City service halls and public hospitals keep putting out tenders for a reception robot, and we have nothing to bid. They want a greeter on wheels that notices a visitor, turns to face them, makes a small gesture, talks, shows menus on a portrait touch screen and leads them to the right desk. Plan on 150 a year, on three-year contracts. Build cost should stay under €6,000 each, with no more than €60,000 in tooling for the covers.

It runs indoors on hard floors and through 800 mm doors, so at most 650 mm across, 1.3 to 1.7 m tall and 50 kg. It has to lead at 0.7 m/s or better and manage 1:12 ramps both ways. The picture must be at least 20 inches, all of it between 400 and 1,200 mm above the floor for wheelchair users. It needs a full 8-hour shift at 55 W average from the 25.2 V packs we already service, then an overnight recharge at our existing dock: two sprung pads, 80 mm apart and 58 mm above the floor, 4 A. It must stop when it touches a foot, tripping at 20 N or less, and it must notice stairs and glass doors. No moving part may squeeze a finger with more than 30 N. An emergency stop must cut every drive and hold the robot on the ramp. Cleaners wipe it with disinfectant daily, and our technician must reach the computer and fuses with the covers on.

We have machining, sheet metal and final assembly in house. Outside we can call on moulders, foundries, extruders, printing bureaus, thermoformers, platers, painters, spring makers and board assemblers.

---

**1. What the ramp and the shift demand**

At the 50 kg limit a 1:12 ramp pulls back with 50 × 9.81 × 0.083 = 41 N. Speeding up at 1.2 m/s² adds 60 N. The drive must therefore give about 101 N. A shift takes 55 W × 8 h = 440 Wh. From 0.8 m/s, braking at 1.2 m/s² takes 0.27 m, so the robot must see well beyond its own edge.

I set the base at 580 mm across and the height at 1,500 mm. That passes the door with room to steer and keeps the heavy parts over a wide foot.

**2. Keeping the tyres down at the foot of a ramp**

Two drive wheels on the centre line let the robot turn on the spot. Casters stand ahead and behind. If the drive wheels were rigid as well, both would hang in the air at a ramp's foot: the front casters touch 164 mm ahead and rise 13.7 mm, which lifts the middle by 13.7 × 179/343 = 7.1 mm. Springing the casters instead would let the body pitch, and with it the lidar's level scan.

So the four casters are rigid and each drive wheel trails on a sprung arm. The wheel can drop 12 mm and rise 13.5 mm. Each tyre is pressed down with 85 N, changing by 4.2 N per mm, so 55 N remains at the ramp's foot. A steady climb there needs a grip of at most 41/110 = 0.37. Stiffer springs would grip better, but they also help to tip the robot over.

**3. Motors in the wheels**

Geared motors with belts would need room beside the battery, and they add noise in a quiet hall. Hub motors of 165 mm diameter need 101 × 0.0825 / 2 = 4.2 N m each and are rated at 5 N m. Their spring-applied brakes hold 2 × 3 / 0.0825 = 73 N.

**4. Weight low, energy for the shift**

A 25.2 V, 20 Ah pack holds 504 Wh, so the shift uses 87% of it. It sits in an opening in the 5 mm steel base plate, 23.5 mm above the floor, and plugs itself in from below. This keeps 3.6 kg at the bottom. The price is that the robot must be laid on its back to change the pack. We build a tilting cradle in house to carry its 45 kg meanwhile.

**5. Feeling feet, seeing stairs and glass**

- The bottom ring floats under the base plate as the bumper. Its spring starts at 15 N and gains 1.4 N/mm. The switch opens after 1.5 mm, at about 17.5 N.
- A lidar looks through a dark band from 102.5 to 119.5 mm above the floor. Seven ultrasonic sensors below that window find glass.
- Six drop sensors look straight down. Driving straight, four of them lead the casters by at least 42 mm, and two look ahead of the drive wheels. Stopping from 0.25 m/s would take 26 mm and leave them under 0.07 s to react. So the robot drives at 0.15 m/s at most over floor that its depth camera hasn't seen: it then stops in 9 mm and has (42 − 9) / 150 = 0.22 s.

**6. A spine that carries the screen**

A welded frame would need fixtures and straightening. At 150 a year a sawn 40 × 40 mm aluminium profile is cheaper to start. Cross holes fix the height of the skirt's stays, the chest and the waist. The chest hangs on a 6 mm pin while its screws go in.

The screen leans back 12° towards the reader. Its picture, 504 × 284 mm, spans 592 to 1,085 mm above the floor. The display bolts to a bent aluminium tray whose side ribs also carry the shells, the fins and the neck.

**7. A head and fins that move gently**

The head pans ±60° and tilts ±15°, or ±8° while it is panned past 20°. A stepper with a 3:1 belt turns a hollow spindle, so the head's cables run up an 18 mm bore instead of looping outside. Geared servos tilt the head and swing two side fins 45° forward. A current limit holds them to 1.5 N m, which at the chin's rear edge, 62 mm from the axis, is 24 N.

**8. Covers within the tooling budget**

Six large covers make up the skin: ring, skirt, two waist halves and two chest halves. Over 450 robots, €60,000 of tooling is €133 each. Injection moulds of this size would take far more, so I vacuum-form them from ABS. That asks for draft, generous radii and holes cut afterwards. The chest splits on a leaning plane with 3° of draft each way. Except for four low on the seam, the chest screws clamp bonded nylon bosses, not the formed wall, because that wall varies in thickness.

Only the chin and crown are injection-moulded. They are small and need ribs, posts and pegs in one piece.

**9. Stopping, wiring and service**

The stop button sits high on the back. It opens two relays in series, cuts all six drives and closes the brakes, while the computer stays on. The display's supply runs up one side of the column, and the signals and the small motors' leads up the other. The computer and fuses lie behind a hatch of 248 mm in the back of the skirt.

**How it is made**

- Vacuum forming and routing: the six large shells, painted.
- Laser cutting: base plate, deck, arms, brackets, trays, panels, acrylic windows and foam; bent where needed.
- Turning: posts, pins, bushes, neck and fin parts, dock contacts.
- Nylon powder printing: saddle, neck cover, ears, fins, hatch, bosses, skids and other small shapes that would not repay a mould.
- Sawing: column and deck posts from profile, pivot blocks from flat bar.
- Coiling, by a spring maker: wheel and bumper springs.
- Bought: hub motors, casters, servos, stepper, display, computer, battery, sensors, bearings, belt and fasteners.
- Four circuit boards of our own: power, control, pan and eyes.

**How it goes together**

1. Fit posts, drive arms, springs, casters and drop sensors to the base plate.
2. Hang the ring on its eight guides and screw the four skids to the base plate inside it; fit bumper switch, battery strap and lidar.
3. Add the deck with its column, then the electronics and stays.
4. Bond in the sensor band, lay the harness of base and deck, lower the skirt over the column and fit the hatch.
5. Build the chest on the bench with display, fin drives, neck drive and rear shell; hang it on the pin and screw it on.
6. Lay the rest of the harness and test drives, brakes and stop circuit before closing.
7. Fit front shell, waist, fins, saddle and head; push in the battery last.

**Check against the brief**

- Greeting: brow camera, six microphones, two speakers, touch screen, head and fins are drawn; noticing, turning and talking depend on software still to be written and tested.
- Width, height: met, 580 and 1,500 mm; the contact strip may bring the width to 650 mm, the limit, so tolerances must come off its thickness.
- Mass: 45 kg, without strip and gaiter, is an estimate against 50 kg, to be weighed.
- Speed: met on the level, 0.8 m/s. Missed down a ramp, where it leads at 0.3 m/s at most instead of 0.7 m/s. That stays open: a longer caster base with firmer wheel springs must be worked out, or the buyer asked to allow it.
- Ramp: torque met, 4.2 of 5 N m, which leaves 20 N for rolling drag; wheel travel met, 7.1 of 12 mm. Grip is to be tested. Full braking downhill at 45 kg needs 91 N while the trailing arms unload the tyres to about 122 N, a grip of 0.74. With the centre of mass estimated 420 mm up and 17 mm ahead of the axle, that braking also tips it forward with 91 × 0.42 = 38 N m, against 441 × 0.147 − 122 × 0.164 = 45 N m: little in hand, to be tested. So on ramps, which are marked in its map, the robot descends at 0.3 m/s at most and its ordinary braking is held to 0.4 m/s². That needs 55 N from tyres pressed down with 141 N, a grip of 0.39, and tips with 23 N m against 42 N m.
- Picture: met, 22.8 inches as drawn against 20, 592 to 1,085 mm high within 400 to 1,200 mm.
- Shift: met at 55 W with a new pack, with 13% left. The average draw, and the pack's ageing over a three-year contract, are to be tested. Cells commonly keep 80% after some 500 cycles: 403 Wh, short of 440 Wh, so a larger pack or an exchange within the contract must be planned. The capacity, size and plug of the packs we already service are still to be compared with the drawn one.
- Recharge: 20 Ah / 4 A = 5 h plus the final taper, met in time. The contacts match the dock's pads, but the contact strip will stand up to 35 mm proud of the ring; whether the pads still reach them is to be tested.
- Touching a foot: missed. Straight ahead the ring trips at about 17.5 N, to be tested with friction. It then has 2.5 mm of travel left. Stopping from 0.25 m/s would take 26 mm, so the robot slows to 0.15 m/s towards anyone in its path; that still takes 9 mm, or 0.15² / (2 × 0.4) = 28 mm at the gentler braking down a ramp, and the foot is pushed harder before the robot stands. The sides and back have no contact switch. A soft contact strip round the ring, up to 35 mm thick and clear of the dock contacts and the ultrasonic beams, must trip on every side and yield further than the robot still rolls; its section, its trip force and its gap at the dock have to be worked out.
- Stairs and glass: to be tested. At 0.15 m/s, the limit on unseen floor, the drop sensors leave 0.22 s to react. Down a ramp, braking at 0.4 m/s², they leave only (42 − 28) / 150 = 0.09 s; if that proves too short, it must creep more slowly there.
- Finger force: missed beside the neck. At the chin's rear edge it is 24 N by calculation, and where the fins pass the chest's front edge, 65 mm from their shafts, 23 N. Beside the neck, nearer the axis, it can pass 30 N, though the gap closes by only a few millimetres there; to be tested. It depends on the current limit; at stall a servo would exceed 30 N. A soft gaiter must keep fingers out of the gap round the neck; its folds have to follow the head's tilt of ±15° and are still to be worked out.
- Emergency stop: all drives cut; the brakes hold 73 N against 41 N, met in torque. Facing downhill, the tyres need a grip of 41/149 = 0.28, to be tested.
- Disinfectant on paint, acrylic, strip and gaiter: to be tested.
- Computer and fuses: met, behind the hatch, through an opening 225 mm across.
- Build cost and tooling: not costed; quotes must be gathered and added up against €6,000 and €60,000 before release. Formed shells, printed small parts and stock profile serve them.

Two more weak spots. With the casters swivelled inward, 441 N × 0.123 m less 21 N m from the tyre springs leaves 33 N m, so a sideways push of about 28 N at 1.2 m starts to lift one side, and one of about 38 N from the front starts to tip it back. From behind, 441 × 0.147 − 170 × 0.164 = 37 N m, so about 31 N starts to tip it forward. Four fixed nylon skids, close inside the ring's opening, catch it at the sides, in front and behind. They stand 12 mm above the floor, because a 1:12 ramp whose foot lies along the casters of one side comes up to them by 120 / 12 = 10 mm. When a skid lands, the centre of mass is still 123 − 420 × 12/120 = 81 mm inside the casters' line sideways and 147 − 420 × 12/78 = 82 mm forwards, so the robot falls back once the push ends. A steady push of about 441 × (0.242 − 0.017 − 0.065) / 1.2 = 59 N from behind still tips it over; ballast low in the base, within the 50 kg, or skids further out must be worked out before release. And 63 mm casters climb a lift sill poorly when both front ones meet it square from rest; larger ones or a slanted approach have to be tried.

The model below doesn't have the strip and the gaiter yet. To do next:

1. Work out and draw strip and gaiter, then test pushes, foot contact, finger force, stairs, glass, docking, ramps and the emergency stop. No release before that.
2. Build the cradle before the first battery goes in.
3. Before release, also settle the steady push from behind, the speed down ramps, the pack's ageing and the costs.

design.py (build123d, millimetres) builds the pieces and their assembly, and ends with product, the parts list, where each made piece names the folder of its shop programs. Part 1 of 5:

FILE: design.py
"""Reception guide robot with a chest screen. It faces -x; the origin lies on the floor between the drive wheels."""

import math
from functools import cache

from build123d import *


# ---------------------------------------------------------------- sizes of the skin
WALL, SKIRT_WALL = 3.5, 3  # formed shells
HEAD_WALL, RIB_T, RIB_DRAFT = 2.5, 1.3, 0.6  # moulded shells
PRINT_WALL = 2.5  # sintered covers
SEAM = 0.5  # gap between shells
BOND = 0.1  # glue line
WAIST_PROUD = 0.08  # the formed waist is this much thicker than its wall at the screws

RING_R, RING_Z0, RING_Z1, RING_EDGE, RING_DRAFT = 290, 19, 88, 14, 3
RING_OPENING_R, RING_PLAY = 248, 1  # it floats under the base plate as the bumper
BAND_T, BAND_LAP, HEM_Z = 3, 8, 121
BAND_R = RING_R - WALL - 0.5

# z, front x, rear x, half width
SKIRT_ROWS = [(105, -292, 288, 290), (121, -286, 286, 286), (165, -267, 279, 274), (211, -244, 271, 259), (256, -221, 264, 244), (301, -199, 256, 228),
              (350, -180, 245, 212), (430, -165, 225, 189), (496, -160, 205, 172), (561, -155, 181, 157), (604, -152, 161, 146), (690, -148, 114, 121)]
WAIST_ROWS = [(280, -192, 186, 152), (400, -192, 180, 152), (490, -191, 171, 150), (560, -190, 155, 146), (605, -189, 141, 142), (647, -188, 125, 137),
              (712, -186, 96, 128), (756, -185, 78, 122), (815, -185, 66, 118), (890, -185, 80, 122), (935, -185, 99, 126), (1000, -185, 123, 130),
              (1080, -185, 143, 130), (1160, -185, 153, 128), (1230, -185, 156, 126)]
WAIST_LEAN = 10  # each half ends this far short of its widest line, for draft
COLLAR_KNEE, COLLAR_FRONT_SLOPE, COLLAR_REAR_SLOPE, COLLAR_KNEE_R, COLLAR_EDGE = (35, 591), 52, 29, 150, 8
SKIRT_OPENING = (-29, 113, 100, 96)  # centre x, half length, half width, corner radius

LEAN = 12  # of the screen
SCREEN = Plane((-210, 0, 547), x_dir=(0, -1, 0), z_dir=(-math.cos(math.radians(LEAN)), 0, math.sin(math.radians(LEAN))))  # y runs up the glass, z out of it
GLASS_W, GLASS_L, GLASS_T, GLASS_R, GLASS_PROUD = 326, 606, 4, 6, 1
PICTURE_W, PICTURE_L, PICTURE_S, FILM_T = 284, 504, 298, 0.5
WINDOW_S0, WINDOW_S1, WINDOW_T = 608, 661, 1  # camera window above the glass
RECESS_W, RECESS_S0, RECESS_S1 = 160, 615, 653  # in that window; the depth camera looks down through it
SENSOR_SPOTS, SENSOR_SPOT_D = (-55, 55), 10  # windows for the light and presence sensors
CHEST_HALF, CHEST_EDGE, CHEST_DRAFT = 196, 18, 3
NOSE_R, NOSE_S, NOSE_CROWN = 24, -3, 12
BREAST_R, BREAST_S, BREAST_CROWN = 120, 656, 25
SHOULDER, SHOULDER_CROWN = (93, 1220, 62), (21, 23)
BACK_CURVES = [(41, 829, -110), (5, 1000, 45), (252, 1000, -200)]  # centre x, z and radius; hollow ones are negative
PANEL_T, PANEL_INSET = 2, 19
PANEL_TAIL = [(32, 2), (102, 803, -220), (-15, 1052, 50)]  # the tip's place up the glass and its radius; then as for the back

SADDLE_HALF, SADDLE_EDGE = 78, 9
SADDLE_CURVES = [(156, 1281.5, 11), (116, 1260, 56), (60, 1205, 120), (-30, 1273, 11)]
NECK_X, NECK_D, NECK_Z0, NECK_Z1 = 64, 95, 1312.5, 1369  # its rim stops the head plate at 17.6 degrees of tilt

# about the neck: z, front x, x where the flat side starts and ends, rear x, half width
HEAD_ROWS = [(1348, -72, -12, 4, 62, 64), (1353, -101, -12, 10, 76, 88), (1360, -114, -12, 22, 88, 101), (1369, -117.5, -12, 39, 101, 105.5), (1386, -118.5, -12, 57, 112, 106.5),
             (1404, -119, -12, 62, 115, 107), (1422, -118.5, -12, 57, 111, 106.5), (1439, -118, -12, 36, 100, 106), (1448, -117, -16, 25, 91, 102), (1455, -107, -28, 16, 82, 97),
             (1460, -95, -42, 8, 75, 93), (1468, -91, -50, -6, 60, 88), (1481, -90, -54, -32, 24, 82), (1492, -89, -59, -52, -20, 73), (1498, -82, -66, -62, -50, 50)]
FACE_X = -12
EAR_X, EAR_Z, EAR_L, EAR_H, EAR_T = 23, 1404, 86, 60, 9
GRILLE_L, GRILLE_H, GRILLE_T = 66, 44, 1.5
VISOR_R, VISOR_T, VISOR_H, VISOR_END, VISOR_GAP = 104, 2, 65, 46, 0.3
BROW_CAMERA_Z = 1470

FIN_Z = 1150
FIN_OUTLINE = [(-66, -156), (-38, -146), (-4, -121), (22, -86), (46, -34), (65, 17), (68, 47), (54, 63), (29, 62), (-1, 45), (-33, 3), (-60, -49), (-77, -101), (-79, -137)]  # x, z from its shaft
FIN_CENTRE, FIN_T, FIN_PLATE_T, FIN_GAP = (-4, -42), 22, 5, 3.5
FIN_COVER_SCREWS, FIN_BOSS_D, FIN_PLATE_HOLE_D = [(-47, -80), (-8, -90), (-52, -122)], 7, 3.8
FIN_HUB_D, FIN_HUB_BORE, FIN_HUB_DEPTH = 28, 20.1, 14.5
FIN_LOCK, FIN_LOCK_BOSS_D, FIN_LOCK_HOLE_D = (42, 6), 9, 6.2  # the cross screw's head: behind the shaft, and out from the plate
FIN_Y = CHEST_HALF + PANEL_T + FIN_GAP

# ---------------------------------------------------------------- sizes of the chassis
CLEAR = {3: 3.4, 4: 4.5, 5: 5.5, 6: 6.6, 8: 9, 10: 11}  # clearance holes
PITCH = {3: 0.5, 4: 0.7, 5: 0.8, 6: 1, 8: 1.25, 10: 1.5}
STANDOFF_D, CLINCH_D = 4.2, 5.4  # holes for M3 standoffs and clinch nuts, and for M4 clinch nuts
SEAT_N7, SEAT_H7, SHAFT_K5, SHAFT_G5 = -0.02, 0.01, 0.01, -0.01  # each ball bearing has one tight ring and one that slides
LEAD_IN = 0.5  # chamfer of bores and shaft ends
PILOT, WAIST_SCREW_HOLE = {2.9: 2.3, 3.5: 2.8}, 3.8  # for thread-forming screws
INSERT_D, EAR_INSERT_L, HATCH_INSERT_L, RAIL_INSERT_L = 4, 4, 4, 8  # M3 heat-set inserts
SINK_D, SINK_M5_D = 6.8, 11.3  # for countersunk M3 and M5


def both(x, y):
    return [(x, -y), (x, y)]


def corners(x, y, x0=0, y0=0):
    return [(x0 + i * x, y0 + j * y) for i in (-1, 1) for j in (-1, 1)]


def circle_of(r, count, start=0):
    return [(r * math.cos(math.radians(start + k * 360 / count)), r * math.sin(math.radians(start + k * 360 / count))) for k in range(count)]


BASE_R, BASE_T = 270, 5
BASE_Z = RING_Z0 + WALL + RING_PLAY
FLOOR_Z = BASE_Z + BASE_T

# Four skids catch the robot when it is pushed over; a 1:12 ramp comes up to them by 10 at most
SKIDS, SKID_D, SKID_Z, SKID_SEAT, SKID_POCKET_D = both(0, 238) + [(-235, 0), (235, 0)], 14, 12, 3.5, 8.4

# The ring slides back on eight guides when it meets a foot: it yields at 15 N, and opens the bumper switch after 1.5 of its 4 mm
RING_SCREWS = [point for angle in (12, 70, 110, 173) for point in both(*circle_of(261, 1, angle)[0])]
RING_GUIDE_D, RING_GUIDE_FLANGE, RING_SLOT_W, BUMPER_TRAVEL = 8, (18, 1.5), 9, 4
RING_SLOTS = [(x - BUMPER_TRAVEL / 2, y) for x, y in RING_SCREWS]
REST_R, REST_W, REST_ANGLES, REST_RECESS = 276, 24, (180, 270, 0, 90), (16.6, 1.5)  # the band stands on four rests; the front one seats the bumper's spring
BUMPER_Z, BUMPER_SPRING_D, BUMPER_WIRE, BUMPER_COILS, BUMPER_FITTED, BUMPER_FREE = 45, 16, 1.2, 4, 18, 29
BUMPER_X = BUMPER_FITTED - REST_R - REST_RECESS[1]  # front of the bracket
BUMPER_BRACKET_T, BUMPER_BRACKET_W, BUMPER_FOOT, BUMPER_LEG, BUMPER_SCREWS = 3, 48, 28, 30, both(19.5, 17)
BARREL_D, BARREL_PITCH, BARREL_L, BARREL_NUT = 12, 1, 40, (17, 4)  # M12 x 1, of the bumper switch and the drop sensors
SWITCH_NOSE, SWITCH_TRAVEL, PLUNGER_D, PLUNGER_L = 9, 8, 5, 18  # the plunger has travel to spare when the ring lies on its stops and bends

WHEEL_D, WHEEL_W, TRACK, HUB_FACE_Y = 165, 45, 400, 165
HUB_SCREWS = circle_of(18, 4, 45)  # the hub motor's four M6 on 36
HUB_FLANGE_T, HUB_AXLE_D, HUB_BEARING, HUB_BEARINGS_AT = 10, 17, (17, 30, 7), (13.5, 49.5)
WHEEL_WELL = (156, 58)

PIVOT_X, PIVOT_Z, DROOP, BUMP = -105, 55, 6.5, 7.5  # degrees: the wheel drops 12 and rises 13.5; a 1:12 ramp asks for 7.1
ARM_T, ARM_NOSE_R, ARM_HUB_R, ARM_TAIL_R, ARM_LEAD_D, ARM_PIVOT_D = 5, 18, 30, 10, 12, 8.2
SPRING_X, SPRING_Y, PERCH_Z, PERCH_W, PERCH_SLOT = 50, 138, 58, 34, (14.5, 11)  # the perch is the arm's tab under the spring
PIVOT_BLOCK, PIVOT_BLOCK_SCREWS, PIVOT_BLOCK_THREAD = (30, 40, 40), corners(8, 13), 12.5
PIVOT_D, PIVOT_HEAD, PIVOT_L, PIVOT_THREAD = 15.92, (22, 4), 44, 18
PIVOT_KEY, PIVOT_KEY_DEPTH, PIVOT_KEY_PILOT = 8, 8, (8.1, 11)  # an ISO 2936 key holds the pin while its screw is tightened to 20 N m
BUSH_BORE, BUSH_SEAT, BUSH_PRESS, BUSH_L, BUSH_FLANGE = 16, 19, 0.05, 12, (24, 1.8)
SPRING_D, SPRING_WIRE, SPRING_COILS, SPRING_FITTED, SPRING_FREE = 22, 2, 9, 52, 73
GUIDE_D, GUIDE_FOOT_D, CAP_D, CAP_T, CAP_NOSE_D = 10, 18, 26, 3, 15


def perch_height(rise, behind, swing):
    """Of a point above the perch's underside and behind the spring's axis, with the arm swung up."""
    swing = math.radians(swing)
    return round(PIVOT_Z + (PERCH_Z + rise - PIVOT_Z) / math.cos(swing) + (SPRING_X + behind - PIVOT_X) * math.tan(swing), 1)


GUIDE_FOOT_L = perch_height(0, GUIDE_FOOT_D / 2, -DROOP) - FLOOR_Z  # the post's foot and the cap's nose stop the arm
GUIDE_POST_L = perch_height(ARM_T, CAP_NOSE_D / 2, BUMP) - FLOOR_Z
CAP_L = PERCH_Z + ARM_T + SPRING_FITTED + CAP_T - FLOOR_Z - GUIDE_POST_L
GUIDE_POSTS, PIVOT_BLOCKS = both(SPRING_X, SPRING_Y), both(PIVOT_X, SPRING_Y)

CASTER_R, CASTER_ANGLES = 225, (-145, 145, -45, 45)  # the front pair first; they swivel just inside the ring
CASTER_D, CASTER_W, CASTER_H, CASTER_TRAIL, CASTER_WELL_D, RING_SCALLOP_D = 63, 22, 82, 20, 112, 109
BRIDGE_T, BRIDGE_W, POST_SPAN, POST_D, POST_THREAD = 6, 30, 66, 14, 15
CASTER_POST_L = CASTER_H - FLOOR_Z
CASTERS = [circle_of(CASTER_R, 1, angle)[0] for angle in CASTER_ANGLES]
RING_SCALLOPS = [(x - BUMPER_TRAVEL / 2, y) for x, y in CASTERS]
CASTER_POSTS = [(x0 + x, y0 + y) for (x0, y0), angle in zip(CASTERS, CASTER_ANGLES) for x, y in circle_of(POST_SPAN, 2, angle + 90)]

BATTERY, BATTERY_PLAY, BATTERY_OPENING = (160, 130, 75), 0.5, (170, 133)  # the pack goes in from below, screwed to its tray, and plugs itself in
BATTERY_TRAY_T, BATTERY_TRAY_W, BATTERY_LIP, BATTERY_TRAY_SCREWS, PACK_SCREWS = 2, (136, 110), 60, corners(55, 82), circle_of(50, 2)
STRAP_T, STRAP_W, STRAP_FOOT, STRAP_SCREWS, PAD_T, PAD_ROOM = 1.5, 64, 93, corners(20, 82), 8, 5.4
STRAP_TOP = BASE_Z + BATTERY[2] + PAD_ROOM + STRAP_T
PACK_PLUG_Y, PACK_PLUG, PACK_PLUG_FLANGE, PACK_PLUG_HOOD, PACK_PLUG_SCREWS = 25, (12, 24, 17), (16, 44, 4), 8, both(0, 17)  # off centre, so that the pack mates one way only
LIDAR_X, LIDAR_D, LIDAR_H, SHELF_T, SHELF_H, SHELF_W, SHELF_TOP, SHELF_FOOT = -215, 76, 41, 2, 52, 50, 31, 53  # its window starts above the sonars
SHELF_SCREWS, LIDAR_SCREWS = corners(15, 44), corners(18, 18)
# Six drop sensors look straight down through the base plate, ahead of the casters and the tyres, and report the floor's distance: 23.5 on the level, 31 at a ramp's crest, a drop from 50 on
# They stop the robot from 0.15 m/s; it drives faster only over floor that the depth camera has seen
DROP_R, DROP_ANGLES, DROP_NOTCH_W = 257, (-164, 164, -126, 126, -26, 26), 22
DROP_SENSORS = [circle_of(DROP_R, 1, angle)[0] for angle in DROP_ANGLES]
SONAR_ANGLES, BEACON_ANGLES, SONAR_Z, SONAR_D = (138, 160, 180, 200, 222, 340, 20), (352, 8), 95, 11  # two infrared eyes find the dock's beacon
DOCK_ANGLE, DOCK_Z, DOCK_HEAD, DOCK_STUD_L, DOCK_RELIEF = 8, 58, (22, 3, 1), 13.5, (3.8, 2)
DOCK_HOLE_D, DOCK_COLLAR = 8, (8.08, 3.7)  # the knurled collar is longer than the wall is thick, so that no plastic lies in the clamp
DOCK_WASHER, LUG, SPRING_WASHER = (5.3, 15, 1.2), (5.3, 10, 0.8), (5.3, 10, 0.5)  # inside, outside, thickness
LUG_L, LUG_BARREL = 18, (4, 7)

DECK_Z, DECK_T, DECK, DECK_CORNER = 150, 5, (390, 344), 58
DECK_TOP = DECK_Z + DECK_T
DECK_POSTS, DECK_POST_THREAD = corners(85, 100), 14
DECK_CABLE_HOLES, DECK_CABLE_D = [(-52, 0), (52, 0)], 30
HEM_ARMS, HEM_ARM_W = [(45, 276), (135, 268)], 28  # angle and reach; they centre the skirt's hem
COMPUTER_X, COMPUTER, DRIVER_X, DRIVER, UNIT_EAR_T = 140, (104, 140, 40), -136, (97, 134, 31), 2  # the computer and the fuses lie behind the hatch
COMPUTER_SCREWS, DRIVER_SCREWS = corners(30, 76), corners(30, 73)
CONVERTER_AT, CONVERTER, CONVERTER_SCREWS = (129, -130), (64, 58, 26), both(0, 35)
ANTENNA = (125, 135)
BOARD_T, BOARD_CORNER, BOARD_STANDOFF = 1.6, 3, 12
POWER_BOARD, POWER_AT, POWER_HOLES = (170, 118), (0, 110), corners(80, 54) + [(2, 33)]
CONTROL_BOARD, CONTROL_AT, CONTROL_HOLES = (130, 110), (0, -112), corners(60, 50)  # it lies turned half round
POWER_PLUGS = {"battery": (77, -8), "drive": (77, 32), "motors": (60, 50), "dock": (52, -52), "socket": (22, -52), "switch": (-4, 53), "release": (22, 54), "stop": (36, 53), "brakes": (25, 39),
               "computer": (-77, 19), "display": (-77, -6), "link": (-77, -33), "relays": (22.5, 13.5)}
CONTROL_PLUGS = {"motors": (-49, 43), "left fin": (-20, 37), "right fin": (-4, 37), "tilt": (12, 37), "pan": (30, 37), "encoder": (48, 37), "lights": (-58, 24), "link": (-58, 2), "host": (-58, -20),
                 "can": (58, 18), "fan": (58, -2), "stop": (58, -20), "sonar": (-24, -48), "drop": (10, -48), "relays": (-40, -38)}

COLUMN_W, COLUMN_TOP, COLUMN_BORE, COLUMN_THREAD = 40, 930, 6.8, 22
COLUMN_FACE = COLUMN_W / 2
LOCATOR_D = 6.2  # the screws of stays, block and spines reach through their slot nuts into holes in the column, which fix their height
SEAT_PIN_Z, SEAT_PIN, SEAT_SLOT, SEAT_FLARE = 835, (6, 50), 6.2, (12, 5)  # the chest hangs on this pin while it is screwed on
SLOT = [(20, 4.1), (15.8, 4.1), (15.8, 10), (13.5, 10), (7.8, 4.3)]  # half of an 8 mm T-slot
POST_SLOT, POST_BORE = [(10, 3.1), (8.2, 3.1), (8.2, 5.6), (6.8, 5.6), (3.9, 2.7)], 4.2  # half of a 6 mm T-slot
GUSSET_T, GUSSET_W, GUSSET_H, GUSSET_FOOT = 3, 140, 150, 28
GUSSET_FOOT_SCREWS, GUSSET_SCREWS_Z = [(-52, 37), (52, 37)], (55, 130)
HOLDERS_Z, HOLDER = (400, 680), (56, 38, 12)
STAY_T, STAY_W, STAY_LEG, STAY_SCREW_Y = 2, 44, 45, 13
FRONT_STAY_X, REAR_STAY_X = -162, 101  # of the screws in the collar
WAIST_Z, WAIST_BLOCK, WAIST_SCREWS, BLOCK_WASHER = 815, (56, 54), [(16, z) for z in (-140, -16, 16, 200)], (6.4, 18, 1.6)
LINER_T, LINER_END, LINER_BOSS, TIE_BOND_W, TIE_SCREWS = 4, 12, (9, 17), 45, [(85, 400), (85, 470)]  # strips that lie behind the waist's two seams
PILLAR_X, PILLAR_D, PILLAR_STUD, PILLAR_RELIEF, PILLAR_THREAD = -59.5, 10, 6, (3, 1.2), 10

HATCH_Z, HATCH_D, HATCH_WELL_D, HATCH_DEPTH, HATCH_SCREWS = 300, 248, 124, 18, circle_of(117, 6)
HATCH_LOBES, HATCH_LOBE_D = circle_of(50, 6, 30), 125  # the opening is 225 over its lobes, and leaves a land round each insert
FAN, FAN_T, FAN_AT, SWITCH_AT, SOCKET_AT, RELEASE_AT, RELEASE_D = 60, 15, (0, 15), (-27, -32), (27, -32), (0, -45), 16
FAN_SCREWS = corners(25, 25, *FAN_AT)

# ---------------------------------------------------------------- sizes inside the chest and the head
DISPLAY_DEPTH, DISPLAY_FLANGE, GASKET_T, GASKET_ROOM = 28, 6, 3, 2
VESA_SCREWS, DISPLAY_SCREWS = corners(50, 100, 0, 300), corners(140, 235, 0, 300)  # VESA 200 x 100, M4
# The depth camera sees from level to 57 degrees down: table edges up to 70 from the ring, and the floor from 540 ahead of it
DEPTH_CAMERA, DEPTH_CAMERA_S, DEPTH_CAMERA_DEPTH, DEPTH_CAMERA_TILT = (124, 25, 25), 651, 12.3, 40  # the middle of its face, and its tilt from the glass
DEPTH_CAMERA_PLACE = Pos(0, DEPTH_CAMERA_S, -DEPTH_CAMERA_DEPTH) * Rot(DEPTH_CAMERA_TILT, 0, 0)
LENSES, LENS_D, DEPTH_CAMERA_SCREWS, DEPTH_CAMERA_PLUG_D = (-47, 0, 47), 9, [(-45, 0), (45, 0)], 14
HOOD_PLAY, HOOD_LIP, HOOD_FOOT, HOOD_SCREWS, HOOD_NOTCH = 0.3, 1.5, (12, 18), [(-74, DEPTH_CAMERA_S), (74, DEPTH_CAMERA_S)], (132, 640)  # the notch in the tray: width, and where it starts
TRAY_T, TRAY_S0 = 2, 14
RIB_OUTLINE = [(200, 20), (200, 46), (400, 52), (470, 92), (560, 104), (690, 182), (728, 182), (738, 76), (660, 40), (660, 20)]  # up the glass, depth
TRAY_WINDOWS = [(x, s, 80, 130) for x in (-118, 118) for s in (160, 300, 440)] + [(0, 110, 100, 90), (0, 520, 160, 130)]
SHELL_SCREWS_Z, SHELL_SCREW_OFF, SHELL_HOLE_D = (1025, 1183), 10, 10  # they lie behind the fins
BOSS_D, BOSS_FLAT, BOSS_SPIGOT, SHELL_BOSS_H, SHELL_WASHER = 18, 8, (9.8, 2), 8, (3.2, 9, 0.8)  # the screws clamp bosses that are bonded in the shells, and not the shells' wall
RAIL_SPAN, RAIL_W, RAIL_LIP, RAIL_SCREWS, RAIL_SCREW_Y, RAIL_BOSS_D = (42, 360), 13, (5, 1.8), (57, 205), 173.5, 8  # up the parting
TAIL_SCREWS, TAIL_STANDOFF, TAIL_BOSS_H, TAIL_SLOPE, TAIL_POCKET = [(-60, 29), (60, 29)], 8, 18, 4.75, (7.5, 6.5)
RIB_Y = CHEST_HALF - (WALL + BOND) / math.cos(math.radians(CHEST_DRAFT)) - SHELL_SCREW_OFF * math.tan(math.radians(CHEST_DRAFT)) - SHELL_BOSS_H - TRAY_T  # inner face
SPINE_T, SPINE_FLANGE, SPINE_S, SPINE_Z, SPINE_SCREWS_Z = 3, 62, (180, 420), (745, 922), (768, 900)
SPINE_Y = COLUMN_FACE + 0.2  # their play on the column, which the screws draw shut
SPINE_OPENING = (425, 150, 490, 30)  # up the parting, width, length, corner radius; a hand reaches the neck and fin drives through it
VENTS, VENT = [(side * (118 + 14 * k), 672) for side in (-1, 1) for k in range(4)], (6, 44)
NECK_HOLE_D, FIN_HOLE_D = 66, 24
STOP_Z, STOP_HOLE_D, STOP_KEY = 1246, 22.3, (3.2, 24.1)  # panel hole and notch of IEC 60947-5-1
STOP_SEAT_D, STOP_SEAT_H, STOP_SEAT_T, STOP_POCKET_D = 52, 3.5, 3, 36
GLOW_AT, GLOW_D, GLOW_HOLE_D = (-34, -70), 5, 6.5  # from the fin's shaft

SERVO, SERVO_AXIS, HORN_D, HORN_Z = (46.5, 28.5, 34), 11.25, 21, 20
SERVO_END = SERVO[0] - SERVO_AXIS
HORN_SCREWS, SERVO_SCREWS = circle_of(7, 4, 45), corners(8, 10)
FIN_BEARING, FIN_HOUSING_D, FIN_HOUSING_L, FIN_HOUSING_SCREWS = (20, 32, 7), 50, 9, circle_of(20.5, 3, 90)
FIN_HORN_Y, FIN_SHAFT_L, FIN_SHAFT_D, FIN_COLLAR_D, FIN_LOCK_THREAD, RIB_SHAFT_HOLE_D = 173.5, 44, 19.8, 23, 9.5, 28
SERVO_BRACKET_T, SERVO_BRACKET_W, SERVO_BRACKET_FOOT, SERVO_BRACKET_SCREWS = 3, 34, 22, both(-51, 10)

TOP_Z, TOP_T, TOP_W, TOP_FLANGE = 1222, 3, 84, 27
TOP_SCREWS = [(NECK_X + x, TOP_Z - 18) for x in (-22, 24)]
PAN_BEARING, HOUSING_TOP, HOUSING_PILOT = (25, 37, 7), 1309, (42, 2.5)
HOUSING_FOOT, HOUSING_WAIST_D, HOUSING_HEAD, HOUSING_BORE = (74, 10), 44, (56, 12), 34
HOUSING_SCREWS, SADDLE_SCREWS, SADDLE_THREAD = circle_of(31, 4), circle_of(23.5, 3), 7
SPINDLE_Z0, SPINDLE_Z1, SPINDLE_BORE, SPINDLE_FLANGE, SPINDLE_STEP_D, DOG_HOLE_D = 1194, 1317, 18, (40, 6), 28.5, 6.1
SPINDLE_RELIEF_D, SPINDLE_SEATS = 24.4, (34, 8)  # lengths of the sliding seat below and the tight one above
YOKE_SCREWS, NECK_SCREWS = circle_of(16.5, 4, 45), both(-30, 10)
BELT_PITCH, BELT_W, BELT_T, BELT_Z, BELT_CENTRES, PAN_TEETH, MOTOR_TEETH = 2, 6, 1.4, 1200, 77.65, 90, 30  # GT2, 280 long
PULLEY_HUB_D, DOG_Z, STOP_SLEEVE = 50, 1210, (5.3, 10, 10)  # the dog screw's head meets a sleeve at 71 degrees each way
STEPPER, STEPPER_SCREWS, STEPPER_PILOT, STEPPER_TRAVEL, STEPPER_THREAD = (42.3, 52), corners(15.5, 15.5), 22, 4, 4.5  # NEMA 17
PAN_BOARD, PAN_BOARD_Y, PAN_BOARD_HOLES, PAN_PLUGS = (70, 50), -75, corners(30.5, 20.5), {"control": (4, -18.5), "motor": (4, 18.5)}
PAN_BOARD_SCREWS = [(x, PAN_BOARD_Y + y) for x, y in PAN_BOARD_HOLES]
TILT_Z, YOKE_T, YOKE_W, YOKE_FRONT = 1354, 4, 34, -37  # the axis lies at the chin, so that the gap round the neck stays under 5
CRADLE_T, CRADLE_W, CRADLE_TOP, CRADLE_SCREWS = 3, 28, 29, corners(8, 11)
SHIM_T = 0.5  # the cradle's play over horn and idler, each side; shims of 0.3 and 0.8 take up a narrow or a wide bend
HEAD_PLATE_T, HEAD_PLATE_W, HEAD_PLATE_X, HEAD_MAST_W, HEAD_MAST_TOP = 2, 62, (-73, 78), 32, 1484
HEAD_PLATE_Z = TILT_Z + CRADLE_TOP
CHIN_POSTS, CHIN_OPENING, CROWN_PEGS, PEG_D = both(-62, 24) + both(70, 24), (52, 49), both(86, 42), 3.6
EYE_BOARD, EYE_Y, EYE_HOLES, EYE_STANDOFF, EYE_PLUG = (124, 44), 42, [(-10, 12), (10, 12)], 8, (23, -13)
BROW_CAMERA_SCREWS, BROW_LENS_D = [(-10, 0), (10, 0)], 9
MIC_X, MIC_D, MIC_RING, MIC_CAPSULE, MIC_PORT_D = 26, 66, circle_of(26, 6), (5, 1.5), 2.5
MIC_ROOM, MIC_GASKET = 4.5, (36, 63, 5)  # from the array to the crown, at its middle; inside, outside, thickness
MIC_POST_X, MIC_POST_Y, MIC_POST_D, MIC_BOSS_L = 20, 14, 8, 14
MIC_SCREWS = both(MIC_POST_X, MIC_POST_Y)
SPEAKER, EAR_SCREWS, EAR_FLOOR = (44, 22, 10), [(0, -17.5), (0, 17.5)], 4
EAR_TAB = (11, 4, 3, 13)  # wide, thick, behind the visor, from the parting; it holds the whole length of its insert
EAR_PEG_D, EAR_PEG_L, VISOR_SLOT_W = 6.4, 5.2, 6.8  # each ear stands on the inserts by two pegs that pass through the visor, so that no screw loads the acrylic

PAN_RANGE, TILT_RANGE, FIN_RANGE = 60, 15, 45

LOW = (Align.CENTER, Align.CENTER, Align.MIN)
HIGH = (Align.CENTER, Align.CENTER, Align.MAX)


# ---------------------------------------------------------------- drawing aids
def polar(r, angle):
    return Vector(r * math.cos(math.radians(angle)), r * math.sin(math.radians(angle)))


def wrapped(circles, inset=0):
    """The face inside a line that runs anticlockwise round circles (x, y, r); it bends inward round those with a negative r."""
    circles = [(Vector(x, y), r - inset) for x, y, r in circles]
    pairs = list(zip(circles, circles[1:] + circles[:1]))
    normals = [math.degrees(math.atan2((b - a).Y, (b - a).X) - math.acos((ra - rb) / (b - a).length)) for (a, ra), (b, rb) in pairs]
    edges = []
    for k, ((a, ra), (b, rb)) in enumerate(pairs):
        start, end = normals[k - 1], normals[k]
        turn = (end - start) % 360 if ra > 0 else -((start - end) % 360)
        edges.append(Edge.make_three_point_arc(*(a + polar(ra, start + turn * f) for f in (0, 0.5, 1))))
        edges.append(Edge.make_line(a + polar(ra, end), b + polar(rb, end)))
    return Face(Wire(edges))


def faired(rows, count):
    """Rows at even steps, on curves through the given ones that never overshoot them."""
    steps = [math.hypot(b[0] - a[0], max(abs(v - u) for u, v in zip(a[1:], b[1:]))) for a, b in zip(rows, rows[1:])]
    rates = [[(v - u) / h for u, v in zip(a, b)] for a, b, h in zip(rows, rows[1:], steps)]
    slopes = [rates[0], *([2 * p * q / (p + q) if p * q > 0 else 0 for p, q in zip(a, b)] for a, b in zip(rates, rates[1:])), rates[-1]]
    out = []
    for i in range(count):
        s, k = i * sum(steps) / (count - 1), 0
        while k < len(steps) - 1 and s > steps[k]:
            s, k = s - steps[k], k + 1
        t, h = s / steps[k], steps[k]
        out.append([(1 + 2 * t) * (1 - t) ** 2 * a + t * (1 - t) ** 2 * h * p + t * t * (3 - 2 * t) * b + t * t * (t - 1) * h * q
                    for a, b, p, q in zip(rows[k], rows[k + 1], slopes[k], slopes[k + 1])])
    return out


def oval_loft(rows, count, wall=0, lean=0):
    """A solid through ellipses (z, front x, rear x, half width), less a wall measured square to the skin."""
    rows = faired(rows, count)
    sections = []
    for k, (z, *sizes) in enumerate(rows):
        below, above = rows[max(k - 1, 0)], rows[min(k + 1, count - 1)]
        front, rear, half = (v + way * wall * math.hypot(1, (above[i] - below[i]) / (above[0] - below[0])) for i, (v, way) in enumerate(zip(sizes, (1, -1, -1)), 1))
        a, b = (rear - front) / 2, half + lean
        points = [((front + rear) / 2 + a * math.cos(t), lean + b * math.sin(t), z) for t in (math.pi / 2 + i * math.pi / 8 for i in range(16))]
        sections.append(Wire([Edge.make_spline(points, periodic=True, parameters=list(range(17)))]))
    return Solid.make_loft(sections)


def across(face, half):
    """A side view (x, z), drawn out to both sides."""
    return Solid.extrude(Plane.XZ.offset(half) * face, (0, 2 * half, 0))


def on_skin(solid, outside, toward):
    """The plane that touches a body where a line from outside first meets it."""
    point, normal = min(solid.find_intersection_points(Axis(outside, toward)), key=lambda hit: (hit[0] - Vector(outside)).length)
    level = Vector(0, 0, 1).cross(normal)
    return Plane(point, x_dir=level, z_dir=normal)


def behind_screen(s, depth):
    """x and z of the point that lies s up the glass and depth behind it."""
    point = SCREEN.from_local_coords((0, s, -depth))
    return point.X, point.Z


# ---------------------------------------------------------------- bodies that the shells are cut from
def ring_body(wall=0, past=0):
    top, rise = RING_Z1 + past, math.tan(math.radians(RING_DRAFT))
    with BuildPart() as body:
        with Locations((0, 0, RING_Z0 + wall)):
            Cone(RING_R - wall - (RING_Z1 - RING_Z0 - wall) * rise, RING_R - wall + past * rise, top - RING_Z0 - wall, align=LOW)
        fillet(body.edges().group_by(Axis.Z)[0], RING_EDGE - wall)
    return body.part


def under_collar(drop=0):
    """Side view of all that lies below the skirt's slanted collar."""
    knee, reach = Vector(*COLLAR_KNEE), 520
    front, rear = knee - polar(reach, COLLAR_FRONT_SLOPE), knee + polar(reach, COLLAR_REAR_SLOPE)
    with BuildSketch() as side:
        Polygon((-reach, -50), (rear.X, -50), rear, knee, front, (-reach, front.Y), align=None)
        fillet(side.vertices().sort_by_distance(knee)[0], COLLAR_KNEE_R)
        if drop:
            offset(amount=-drop, kind=Kind.INTERSECTION)
    return side.face()


@cache
def skirt_body(wall=0):
    with BuildPart() as body:
        add(oval_loft(SKIRT_ROWS, 16, wall))
        add(across(under_collar(wall), 400), mode=Mode.INTERSECT)
        flank = body.faces().sort_by(SortBy.AREA)[-1]
        fillet([e for e in flank.edges() if e.bounding_box().min.Z > 2 * HEM_Z], COLLAR_EDGE - wall)
    return body.part


@cache
def waist_body(wall=0):
    """The whole oval that the left half is cut from; its widest line lies a little past the middle plane."""
    return oval_loft(WAIST_ROWS, 24, wall, WAIST_LEAN)


def chest_curves(y):
    """The circles of the chest's side view at y: nose and shoulders are crowned across it."""
    crown = 1 - (y / CHEST_HALF) ** 2
    x, z, r = SHOULDER
    return [(*behind_screen(NOSE_S - NOSE_CROWN * crown, NOSE_R), NOSE_R), *BACK_CURVES,
            (x + SHOULDER_CROWN[0] * crown, z + SHOULDER_CROWN[1] * crown, r), (*behind_screen(BREAST_S + BREAST_CROWN * crown, BREAST_R), BREAST_R)]


CHEST_FOOT = Vector(behind_screen(NOSE_S, NOSE_R)[0], 0, behind_screen(NOSE_S, NOSE_R)[1] - NOSE_R)
CHEST_PEAK = Vector(behind_screen(BREAST_S, BREAST_R)[0], 0, behind_screen(BREAST_S, BREAST_R)[1] + BREAST_R)
PARTING = Plane(CHEST_FOOT, x_dir=(0, 1, 0), z_dir=Vector(0, 1, 0).cross(CHEST_PEAK - CHEST_FOOT))  # between the chest shells; z points to the rear
PARTING_LEAN = math.degrees(math.asin(-PARTING.z_dir.Z))
FRONT, REAR = -1, 1


def on_parting(z, behind=0):
    return CHEST_FOOT + PARTING.y_dir * ((z - CHEST_FOOT.Z) / PARTING.y_dir.Z) + PARTING.z_dir * behind


def chest_side(end, side, inset=0):
    """The drafted flank of the front or rear shell."""
    normal = Vector(0, side, 0) * math.cos(math.radians(CHEST_DRAFT)) + PARTING.z_dir * end * math.sin(math.radians(CHEST_DRAFT))
    return Plane(CHEST_FOOT + Vector(0, side * CHEST_HALF, 0) - normal * inset, z_dir=normal)


@cache
def chest_body(end, wall=0):
    """The whole chest, with the flanks of its front or its rear shell."""
    reach = CHEST_HALF + 12
    with BuildPart() as body:
        add(Solid.make_loft([(Plane.XZ.offset(y) * wrapped(chest_curves(y), wall)).outer_wire() for y in (-reach, 0, reach)]))
        for side in (1, -1):
            split(bisect_by=chest_side(end, side, wall), keep=Keep.BOTTOM)
        flanks = body.faces().sort_by(Axis.Y)
        fillet(flanks[0].edges() + flanks[-1].edges(), CHEST_EDGE - wall)
    return body.part


def saddle_body(wall=0):
    with BuildPart() as body:
        add(across(wrapped(SADDLE_CURVES, wall), SADDLE_HALF - wall))
        flanks = body.faces().sort_by(Axis.Y)
        fillet(flanks[0].edges() + flanks[-1].edges(), SADDLE_EDGE - wall)
    return body.part


@cache
def head_body(wall=0):
    sections = []
    for z, front, start, stop, rear, half in faired(HEAD_ROWS, 30):
        z -= wall * max(-1, min(1, (z - EAR_Z) / (VISOR_H / 2 + 10)))
        half -= wall
        edges = []
        for centre, tip, way in ((start, front + wall, 1), (stop, rear - wall, -1)):
            points = [(centre + (tip - centre) * math.sin(i * math.pi / 8), way * half * math.cos(i * math.pi / 8), z) for i in range(9)]
            pace = (tip - centre) * math.pi / 8
            edges.append(Edge.make_spline(points, [(pace, 0, 0), (-pace, 0, 0)], parameters=list(range(9)), scale=False))
            edges.append(Edge.make_line(points[-1], (start + stop - centre, -way * half, z)))
        sections.append(Wire(edges))
    return Solid.make_loft(sections)


def fin_outline(size=1.0, y=0):
    cx, cz = FIN_CENTRE
    return Wire([Edge.make_spline([(cx + (x - cx) * size, -y, cz + (z - cz) * size) for x, z in FIN_OUTLINE], periodic=True)])


def fin_body(size, height, past=0):
    """A dome on the fin's outline, toward -y."""
    return Solid.make_loft([fin_outline(size * math.cos(math.radians(a)) ** 0.6, (height + past) * math.sin(math.radians(a)) - past) for a in (0, 14, 28, 42, 55, 66, 75, 82, 87)])


# ---------------------------------------------------------------- features
UP, DOWN = (0, 0, 1), (0, 0, -1)


def facing(point, way=UP):
    """A place whose z points the given way."""
    return Plane(point, z_dir=way).location


def level(points, z, way=UP):
    return [facing((x, y, z), way) for x, y in points]


def bore(places, d, depth):
    with Locations(*places):
        Cylinder(d / 2, depth, align=HIGH, mode=Mode.SUBTRACT)


def pierce(places, d, reach=15):
    with Locations(*places):
        Cylinder(d / 2, 2 * reach, mode=Mode.SUBTRACT)


def core_depth(d, depth):
    return depth + 3 * PITCH[d]


def tap(places, d, depth):
    """Blind threads, with the core hole beyond them."""
    bore(places, d, depth)
    bore(places, d - PITCH[d], core_depth(d, depth))


def countersink(places, d=3, head=SINK_D):
    r = CLEAR[d] / 2
    tool = Solid.revolve(turned([(0, -6), (r, -6), (r, r - head / 2), (head / 2 + 0.5, 0.5), (0, 0.5)]).rotate(Axis.Z, 30), 360, Axis.Z)
    with Locations(*places):
        add(tool, mode=Mode.SUBTRACT)


def keyed_hole(d, key, reach=15):
    """A panel hole at the origin, with a notch (width, size over hole and notch)."""
    pierce([(0, 0)], d, reach)
    Box(key[0], key[1] - d / 2, 2 * reach, align=(Align.CENTER, Align.MIN, Align.CENTER), mode=Mode.SUBTRACT)


def turned(profile):
    """The half section (radius, z) of a round piece."""
    return Face(Wire.make_polygon([(r, 0, z) for r, z in profile]))


def stud(d, length, relief):
    """The half section of a thread below z = 0, with its relief (diameter, width)."""
    return [(0, -length), (d / 2 - LEAD_IN, -length), (d / 2, LEAD_IN - length), (d / 2, -relief[1]), (relief[0] / 2, -relief[1]), (relief[0] / 2, 0)]


def bent(points, t, radius=None):
    """The section of a sheet, t thick, whose middle runs through points."""
    radius, points = radius or t, [Vector(*p) for p in points]
    ways = [(b - a).normalized() for a, b in zip(points, points[1:])]
    lefts = [Vector(-w.Y, w.X) for w in ways]
    mitres = [lefts[0], *((a + b) / (1 + a.dot(b)) for a, b in zip(lefts, lefts[1:])), lefts[-1]]
    face = Face(Wire.make_polygon([p - m * t / 2 for p, m in zip(points, mitres)] + [p + m * t / 2 for p, m in zip(points, mitres)][::-1]))
    for k in range(1, len(points) - 1):
        inward = math.copysign(t / 2, ways[k - 1].cross(ways[k]).Z)
        for corner, r in ((points[k] + mitres[k] * inward, radius), (points[k] - mitres[k] * inward, radius + t)):
            face = face.fillet_2d(r, [face.vertices().sort_by_distance(corner)[0]])
    return face


def rounded(points, r):
    face = Face(Wire.make_polygon(points))
    return face.fillet_2d(r, face.vertices())


def slotted(half_slot):
    """The outline of a square profile with a T-slot in each side."""
    half = half_slot[0][0]
    side = [(half, 1 - half), *((x, -y) for x, y in half_slot), *half_slot[::-1], (half, half - 1)]
    return [(x * c - y * s, x * s + y * c) for c, s in ((1, 0), (0, 1), (-1, 0), (0, -1)) for x, y in side]


# ---------------------------------------------------------------- places on the skin
def collar_place(x, y=0):
    slope = math.radians(COLLAR_FRONT_SLOPE if x < COLLAR_KNEE[0] else COLLAR_REAR_SLOPE)
    return facing((x, y, COLLAR_KNEE[1] + (x - COLLAR_KNEE[0]) * math.tan(slope)), (-math.sin(slope), 0, math.cos(slope)))


COLLAR_SCREWS = [collar_place(x, side * STAY_SCREW_Y) for x in (FRONT_STAY_X, REAR_STAY_X) for side in (-1, 1)]
SONAR_PLACES, BEACON_PLACES = ([facing(polar(BAND_R, a) + Vector(0, 0, SONAR_Z), polar(1, a)) for a in angles] for angles in (SONAR_ANGLES, BEACON_ANGLES))
DOCK_PLACES = [Plane(polar(RING_R - (RING_Z1 - DOCK_Z) * math.tan(math.radians(RING_DRAFT)), side * DOCK_ANGLE) + Vector(0, 0, DOCK_Z), x_dir=polar(1, side * (DOCK_ANGLE + 90)),
                     z_dir=polar(1, side * DOCK_ANGLE) - Vector(0, 0, math.tan(math.radians(RING_DRAFT)))).location for side in (-1, 1)]
FIN_AXIS = on_parting(FIN_Z)


@cache
def hatch_plane():
    return on_skin(skirt_body(), (400, 0, HATCH_Z), (-1, 0, 0))


def hatch_lobes():
    return [hatch_plane().location * Pos(x, y) for x, y in HATCH_LOBES]


@cache
def hatch_screws():
    return [on_skin(skirt_body(), hatch_plane().from_local_coords((x, y, 30)), -hatch_plane().z_dir).location for x, y in HATCH_SCREWS]


def on_waist(end, side, y, z):
    plane = on_skin(waist_body(), (300 * end, -y, z), (-end, 0, 0))
    return facing((plane.origin.X, side * y, z), (plane.z_dir.X, -side * plane.z_dir.Y, plane.z_dir.Z))


@cache
def waist_screws(side):
    return [on_waist(REAR, side, y, WAIST_Z + z) for y, z in WAIST_SCREWS]


@cache
def tie_screws(side=1):
    return [on_waist(FRONT, side, y, z) for y, z in TIE_SCREWS]


def waist_half_width():
    return next(row[3] for row in WAIST_ROWS if row[0] == WAIST_Z)


def pillar_place(side):
    return facing((PILLAR_X, side * waist_half_width(), WAIST_Z), (0, side, 0))


def shell_bosses(end):
    """Where the bosses of a chest shell stand on the ribs, behind the fins; x points to the seam."""
    return [Plane(on_parting(z, end * SHELL_SCREW_OFF) + Vector(0, side * (RIB_Y + TRAY_T), 0), x_dir=PARTING.z_dir * -end, z_dir=(0, side, 0)).location for side in (-1, 1) for z in SHELL_SCREWS_Z]


def tail_bosses():
    """Where the rear shell's two low bosses stand on the back of the tray; x points up the glass."""
    return [SCREEN.location * Plane((x, s, -DISPLAY_DEPTH - TRAY_T), x_dir=(0, 1, 0), z_dir=DOWN).location for x, s in TAIL_SCREWS]


def above(places, height):
    return [place * Pos(0, 0, height) for place in places]


@cache
def rail_screws(side):
    """Countersunk heads in the back of the rear shell, which draw the front shell's lower half onto it."""
    return [on_skin(chest_body(REAR), PARTING.from_local_coords((side * RAIL_SCREW_Y, up, 60)), -PARTING.z_dir).location for up in RAIL_SCREWS]


def glow_place(side, y):
    return facing(FIN_AXIS + Vector(GLOW_AT[0], side * y, GLOW_AT[1]), (0, side, 0))


@cache
def stop_plane():
    return on_skin(chest_body(REAR), (400, 0, STOP_Z), (-1, 0, 0))


@cache
def microphone_plane():
    """The underside of the array, which lies along the slope of the crown."""
    return on_skin(head_body(HEAD_WALL), (MIC_X, 0, 1600), DOWN).offset(-MIC_ROOM - BOARD_T)


# ---------------------------------------------------------------- formed shells
def make_bottom_ring():
    with BuildPart() as ring:
        add(ring_body())
        add(ring_body(WALL, 1), mode=Mode.SUBTRACT)
        with BuildSketch(Plane.XY.offset(RING_Z0)):
            Circle(RING_OPENING_R)
            with Locations(*RING_SCALLOPS):
                Circle(RING_SCALLOP_D / 2)
            for angle in DROP_ANGLES:
                with Locations(polar(DROP_R - DROP_NOTCH_W / 2, angle)):
                    SlotCenterToCenter(DROP_NOTCH_W, DROP_NOTCH_W, rotation=angle)
            with Locations(*RING_SLOTS):
                SlotOverall(RING_GUIDE_D + BUMPER_TRAVEL, RING_SLOT_W)
        extrude(amount=RING_EDGE, mode=Mode.SUBTRACT)
        pierce(DOCK_PLACES, DOCK_HOLE_D)
    return ring.part


BAND_Z0, BAND_Z1, BAND_GAP = RING_Z1 - BAND_LAP, HEM_Z - RING_PLAY - SEAM, 0.2  # the gap, in degrees, lies at the back


def make_band_rest():
    """It stands on the floor of the ring, and is bonded to its wall."""
    with BuildPart() as rest:
        with Locations((REST_R, 0, 0)):
            Box(RING_R - REST_R, REST_W, BAND_Z0, align=(Align.MIN, Align.CENTER, Align.MIN))
        add(ring_body(WALL + BOND), mode=Mode.INTERSECT)
        bore([facing((REST_R, 0, BUMPER_Z), (-1, 0, 0))], *REST_RECESS)
    return rest.part


def make_sensor_band():
    with BuildPart() as band:
        revolve(turned([(BAND_R - BAND_T, BAND_Z0), (BAND_R, BAND_Z0), (BAND_R, BAND_Z1), (BAND_R - BAND_T, BAND_Z1)]).rotate(Axis.Z, BAND_GAP / 2), Axis.Z, 360 - BAND_GAP)
        pierce(SONAR_PLACES + BEACON_PLACES, SONAR_D + 2 * BOND)
    return band.part


def make_skirt():
    with BuildPart() as skirt:
        add(skirt_body())
        split(bisect_by=Plane.XY.offset(HEM_Z))
        add(skirt_body(SKIRT_WALL), mode=Mode.SUBTRACT)
        with BuildSketch(Plane.XY.offset(2 * HEM_Z)):
            with Locations((SKIRT_OPENING[0], 0)):
                RectangleRounded(2 * SKIRT_OPENING[1], 2 * SKIRT_OPENING[2], SKIRT_OPENING[3])
        extrude(amount=500, mode=Mode.SUBTRACT)
        pierce(COLLAR_SCREWS, CLEAR[4], SKIRT_WALL + 1)
        pierce(hatch_lobes(), HATCH_LOBE_D, 50)
        pierce(hatch_screws(), INSERT_D, SKIRT_WALL + 2)
    return skirt.part


def waist_side_view():
    """What the waist fills between the skirt's collar and the back of the chest."""
    nose_x, nose_z, _ = chest_curves(0)[0]
    with BuildSketch() as side:
        Polygon((-260, 250), (260, 250), (260, SHOULDER[1]), behind_screen(BREAST_S, NOSE_R), (nose_x, nose_z), (-260, nose_z), align=None)
        add(under_collar(-SEAM), mode=Mode.SUBTRACT)
        add(wrapped(chest_curves(0), -SEAM), mode=Mode.SUBTRACT)
    return side.faces().sort_by(SortBy.AREA)[-1]

@cache
def make_left_waist():
    with BuildPart() as waist:
        add(waist_body())
        add(waist_body(WALL), mode=Mode.SUBTRACT)
        split(bisect_by=Plane.XZ.offset(SEAM / 2))
        add(across(waist_side_view(), 200), mode=Mode.INTERSECT)
        pierce(waist_screws(-1), WAIST_SCREW_HOLE, WALL + 2)
        pierce([pillar_place(-1)], CLEAR[4])
    return waist.part


def make_right_waist():
    with BuildPart() as waist:
        add(make_left_waist().mirror(Plane.XZ))
        pierce(tie_screws(), WAIST_SCREW_HOLE, WALL + 2)
    return waist.part


def chest_half(end, wall=0):
    """The part of the chest on one side of the parting."""
    return split(chest_body(end, wall), PARTING, Keep.TOP if end == REAR else Keep.BOTTOM)


def chest_shell(end):
    with BuildPart() as shell:
        add(chest_body(end))
        add(chest_body(end, WALL), mode=Mode.SUBTRACT)
        split(bisect_by=PARTING, keep=Keep.TOP if end == REAR else Keep.BOTTOM)
        pierce([(NECK_X, 0, HOUSING_TOP)], NECK_HOLE_D, 25)
        pierce([facing(FIN_AXIS + Vector(0, side * CHEST_HALF, 0), (0, side, 0)) for side in (-1, 1)], FIN_HOLE_D)
        pierce(above(shell_bosses(end), SHELL_BOSS_H), SHELL_HOLE_D, 2 * WALL)
    return shell.part


def front_windows():
    """The openings for the glass and the depth camera, in the plane of the screen: place up the glass, width, length, corner radius."""
    return [(GLASS_L / 2, GLASS_W + 2 * SEAM, GLASS_L + 2 * SEAM, GLASS_R + SEAM), ((RECESS_S0 + RECESS_S1) / 2, RECESS_W + 4, RECESS_S1 - RECESS_S0 + 4, 6)]


def make_front_shell():
    with BuildPart() as shell:
        add(chest_shell(FRONT))
        with BuildSketch(SCREEN.offset(-WALL / 2)):
            for s, width, length, r in front_windows():
                with Locations((0, s)):
                    RectangleRounded(width, length, r)
        extrude(amount=WALL + 1, dir=PARTING.z_dir, both=True, mode=Mode.SUBTRACT)
        pierce([glow_place(side, CHEST_HALF) for side in (-1, 1)], GLOW_HOLE_D)
    return shell.part


def make_rear_shell():
    with BuildPart() as shell:
        add(chest_shell(REAR))
        with BuildSketch(PARTING):
            with Locations((0, SPINE_OPENING[0])):
                RectangleRounded(*SPINE_OPENING[1:])
            with Locations(*VENTS):
                SlotOverall(VENT[1], VENT[0], rotation=90)
        extrude(amount=200, mode=Mode.SUBTRACT)
        pierce([stop_plane().location], STOP_POCKET_D, 10)
        pierce(above(tail_bosses(), TAIL_BOSS_H), SHELL_HOLE_D, 2 * WALL)
        countersink(rail_screws(-1) + rail_screws(1))
    return shell.part


def panel_outline():
    """The grey side panel, seen from the side."""
    (tip_s, tip_r), *tail = PANEL_TAIL
    return wrapped([(*behind_screen(tip_s, PANEL_INSET + tip_r), tip_r), *tail, *((x, z, r - PANEL_INSET) for x, z, r in chest_curves(CHEST_HALF - CHEST_EDGE)[3:])])


def panel_place(end, side):
    """The middle plane of a side panel, with y up the parting."""
    draft = math.radians(CHEST_DRAFT)
    back = PARTING.z_dir * math.cos(draft) - Vector(0, end * side * math.sin(draft), 0)
    return Plane(CHEST_FOOT + Vector(0, side * (CHEST_HALF + (BOND + PANEL_T / 2) / math.cos(draft)), 0), x_dir=back, z_dir=back.cross(PARTING.y_dir)).location


def side_panel(end):
    """Each shell keeps its own part of the panel when the chest is opened."""
    view = Plane(CHEST_FOOT, x_dir=PARTING.z_dir, z_dir=(0, -1, 0))
    holes = [(FIN_AXIS, FIN_HOLE_D), *((on_parting(z, end * SHELL_SCREW_OFF), SHELL_HOLE_D) for z in SHELL_SCREWS_Z)]
    if end == FRONT:
        holes.append((glow_place(1, 0).position, GLOW_HOLE_D))
    with BuildPart() as panel:
        extrude(view.location.inverse() * (Plane.XZ * panel_outline()), PANEL_T / 2, both=True)
        split(bisect_by=Plane.YZ.offset(end * SEAM / 2), keep=Keep.TOP if end == REAR else Keep.BOTTOM)
        for point, d in holes:
            pierce([view.to_local_coords(point)], d)
    return panel.part


def make_front_side_panel():
    return side_panel(FRONT)


def make_rear_side_panel():
    return side_panel(REAR)


def make_camera_window():
    with BuildPart() as window:
        with BuildSketch():
            RectangleRounded(GLASS_W, WINDOW_S1 - WINDOW_S0, GLASS_R)
            with Locations((0, (RECESS_S0 + RECESS_S1 - WINDOW_S0 - WINDOW_S1) / 2)):
                RectangleRounded(RECESS_W, RECESS_S1 - RECESS_S0, 4, mode=Mode.SUBTRACT)
        extrude(amount=WINDOW_T)
    return window.part


def make_screen_gasket():
    with BuildPart() as gasket:
        with BuildSketch():
            RectangleRounded(GLASS_W + 2 * DISPLAY_FLANGE, GLASS_L + 2 * DISPLAY_FLANGE, GLASS_R + DISPLAY_FLANGE)
            RectangleRounded(GLASS_W + 2 * SEAM, GLASS_L + 2 * SEAM, GLASS_R + SEAM, mode=Mode.SUBTRACT)
        extrude(amount=GASKET_T)
    return gasket.part


# ---------------------------------------------------------------- sintered covers and the moulded head
def make_saddle():
    with BuildPart() as saddle:
        add(saddle_body())
        add(saddle_body(PRINT_WALL), mode=Mode.SUBTRACT)
        with BuildPart():  # the well that the neck turns in
            with Locations((NECK_X, 0, HOUSING_TOP)):
                Cylinder(NECK_D / 2 + 1 + PRINT_WALL, 30, align=LOW)
            add(saddle_body(PRINT_WALL / 2), mode=Mode.INTERSECT)
        add(chest_body(REAR, -SEAM), mode=Mode.SUBTRACT)
        bore([(NECK_X, 0, NECK_Z1)], NECK_D + 2, NECK_Z1 - HOUSING_TOP - PRINT_WALL)
        pierce([(NECK_X, 0, HOUSING_TOP)], SPINDLE_FLANGE[0] + 1)
        pierce([(NECK_X + x, y, HOUSING_TOP) for x, y in SADDLE_SCREWS], CLEAR[3])
    return saddle.part.solids().sort_by(SortBy.VOLUME)[-1]


def make_neck():
    with BuildPart() as neck:
        with BuildSketch(Plane.XY.offset(NECK_Z0)):
            Circle(NECK_D / 2)
            Circle(NECK_D / 2 - PRINT_WALL, mode=Mode.SUBTRACT)
        extrude(amount=NECK_Z1 - NECK_Z0)
        with BuildSketch(Plane.XY.offset(SPINDLE_Z1 + YOKE_T)):  # shelf
            Circle(NECK_D / 2 - 1)
            with Locations((NECK_SCREWS[0][0] + 7, 0)):
                Rectangle(NECK_D, NECK_D, align=(Align.MAX, Align.CENTER), mode=Mode.INTERSECT)
        extrude(amount=3)
        pierce(level(NECK_SCREWS, SPINDLE_Z1), CLEAR[3])
    return neck.part


def face_prism(r):
    """The head's plan at the visor: a half circle with straight sides."""
    return Solid.extrude(Pos(0, 0, EAR_Z - 60) * wrapped([(FACE_X, 0, r), (FACE_X + 200, 0, r)]), (0, 0, 120))


def visor_side_view(grow=0):
    with BuildSketch() as side:
        with Locations((EAR_X, EAR_Z)):
            Rectangle(200, VISOR_H + 2 * grow, align=(Align.MAX, Align.CENTER))
            Ellipse(VISOR_END + grow, VISOR_H / 2 + grow)
    return side.face()


def ear_plane(side, y=VISOR_R):
    return Plane((EAR_X, side * y, EAR_Z), x_dir=(-side, 0, 0), z_dir=(0, side, 0))


def drafted(face, z, way, length=100):
    """A rib or post that starts at z and grows toward the shell, up (1) or down (-1)."""
    return Solid.extrude_taper(Pos(0, 0, z) * (face if way > 0 else -face), (0, 0, way * length), -RIB_DRAFT)


def core_pin(d, depth, points, z, way):
    with Locations(*level(points, z, (0, 0, way))):
        Cone(d / 2, d / 2 - depth * math.tan(math.radians(RIB_DRAFT)), depth, align=LOW, mode=Mode.SUBTRACT)


def head_half(way, posts):
    """The crown (1) or the chin (-1): its notch for the visor, the tabs for the ears' inserts, the ribs that the visor lies on, and its posts (places, diameter, z of the tip)."""
    seat = VISOR_R - VISOR_T - 0.3
    width, thick, back, start = EAR_TAB
    tabs = [Pos(EAR_X, 0) * Rot(0, 0, 90 * side) for side in (-1, 1)]
    ribs = [(tab * Pos(0, k * (width - RIB_T) / 2), start) for tab in tabs for k in (-1, 1)] + [(Pos(FACE_X, 0) * Rot(0, 0, 180 + 35 * side), VISOR_H / 2 - 5) for side in (-1, 1)]
    with BuildPart() as half:
        add(head_body())
        add(head_body(HEAD_WALL), mode=Mode.SUBTRACT)
        split(bisect_by=Plane.XY.offset(EAR_Z), keep=Keep.TOP if way > 0 else Keep.BOTTOM)
        add(across(visor_side_view(VISOR_GAP), 120), mode=Mode.SUBTRACT)
        with BuildPart():
            for place in tabs:
                add(drafted(place * Pos(seat - back - thick / 2, 0) * Face.make_rect(thick, width + 1), EAR_Z + way * (start - 1), way))
            for place, z in ribs:
                add(drafted(place * Pos(seat - 2, 0) * Face.make_rect(4, RIB_T), EAR_Z + way * z, way))
                add(drafted(place * Pos(seat + 2, 0) * Face.make_rect(6, RIB_T), EAR_Z + way * (VISOR_H / 2 + 1), way))
            for points, d, z in posts:
                with Locations(*level(points, z, (0, 0, way))):
                    Cone(d / 2, d / 2 + 100 * math.tan(math.radians(RIB_DRAFT)), 100, align=LOW)
            add(head_body(HEAD_WALL / 2), mode=Mode.INTERSECT)
    return half.part


def ear_screws(way):
    """On the faces of the tabs, where the inserts lie flush."""
    return [ear_plane(side, VISOR_R - EAR_PEG_L).location * Pos(x, y) for side in (-1, 1) for x, y in EAR_SCREWS if y * way > 0]
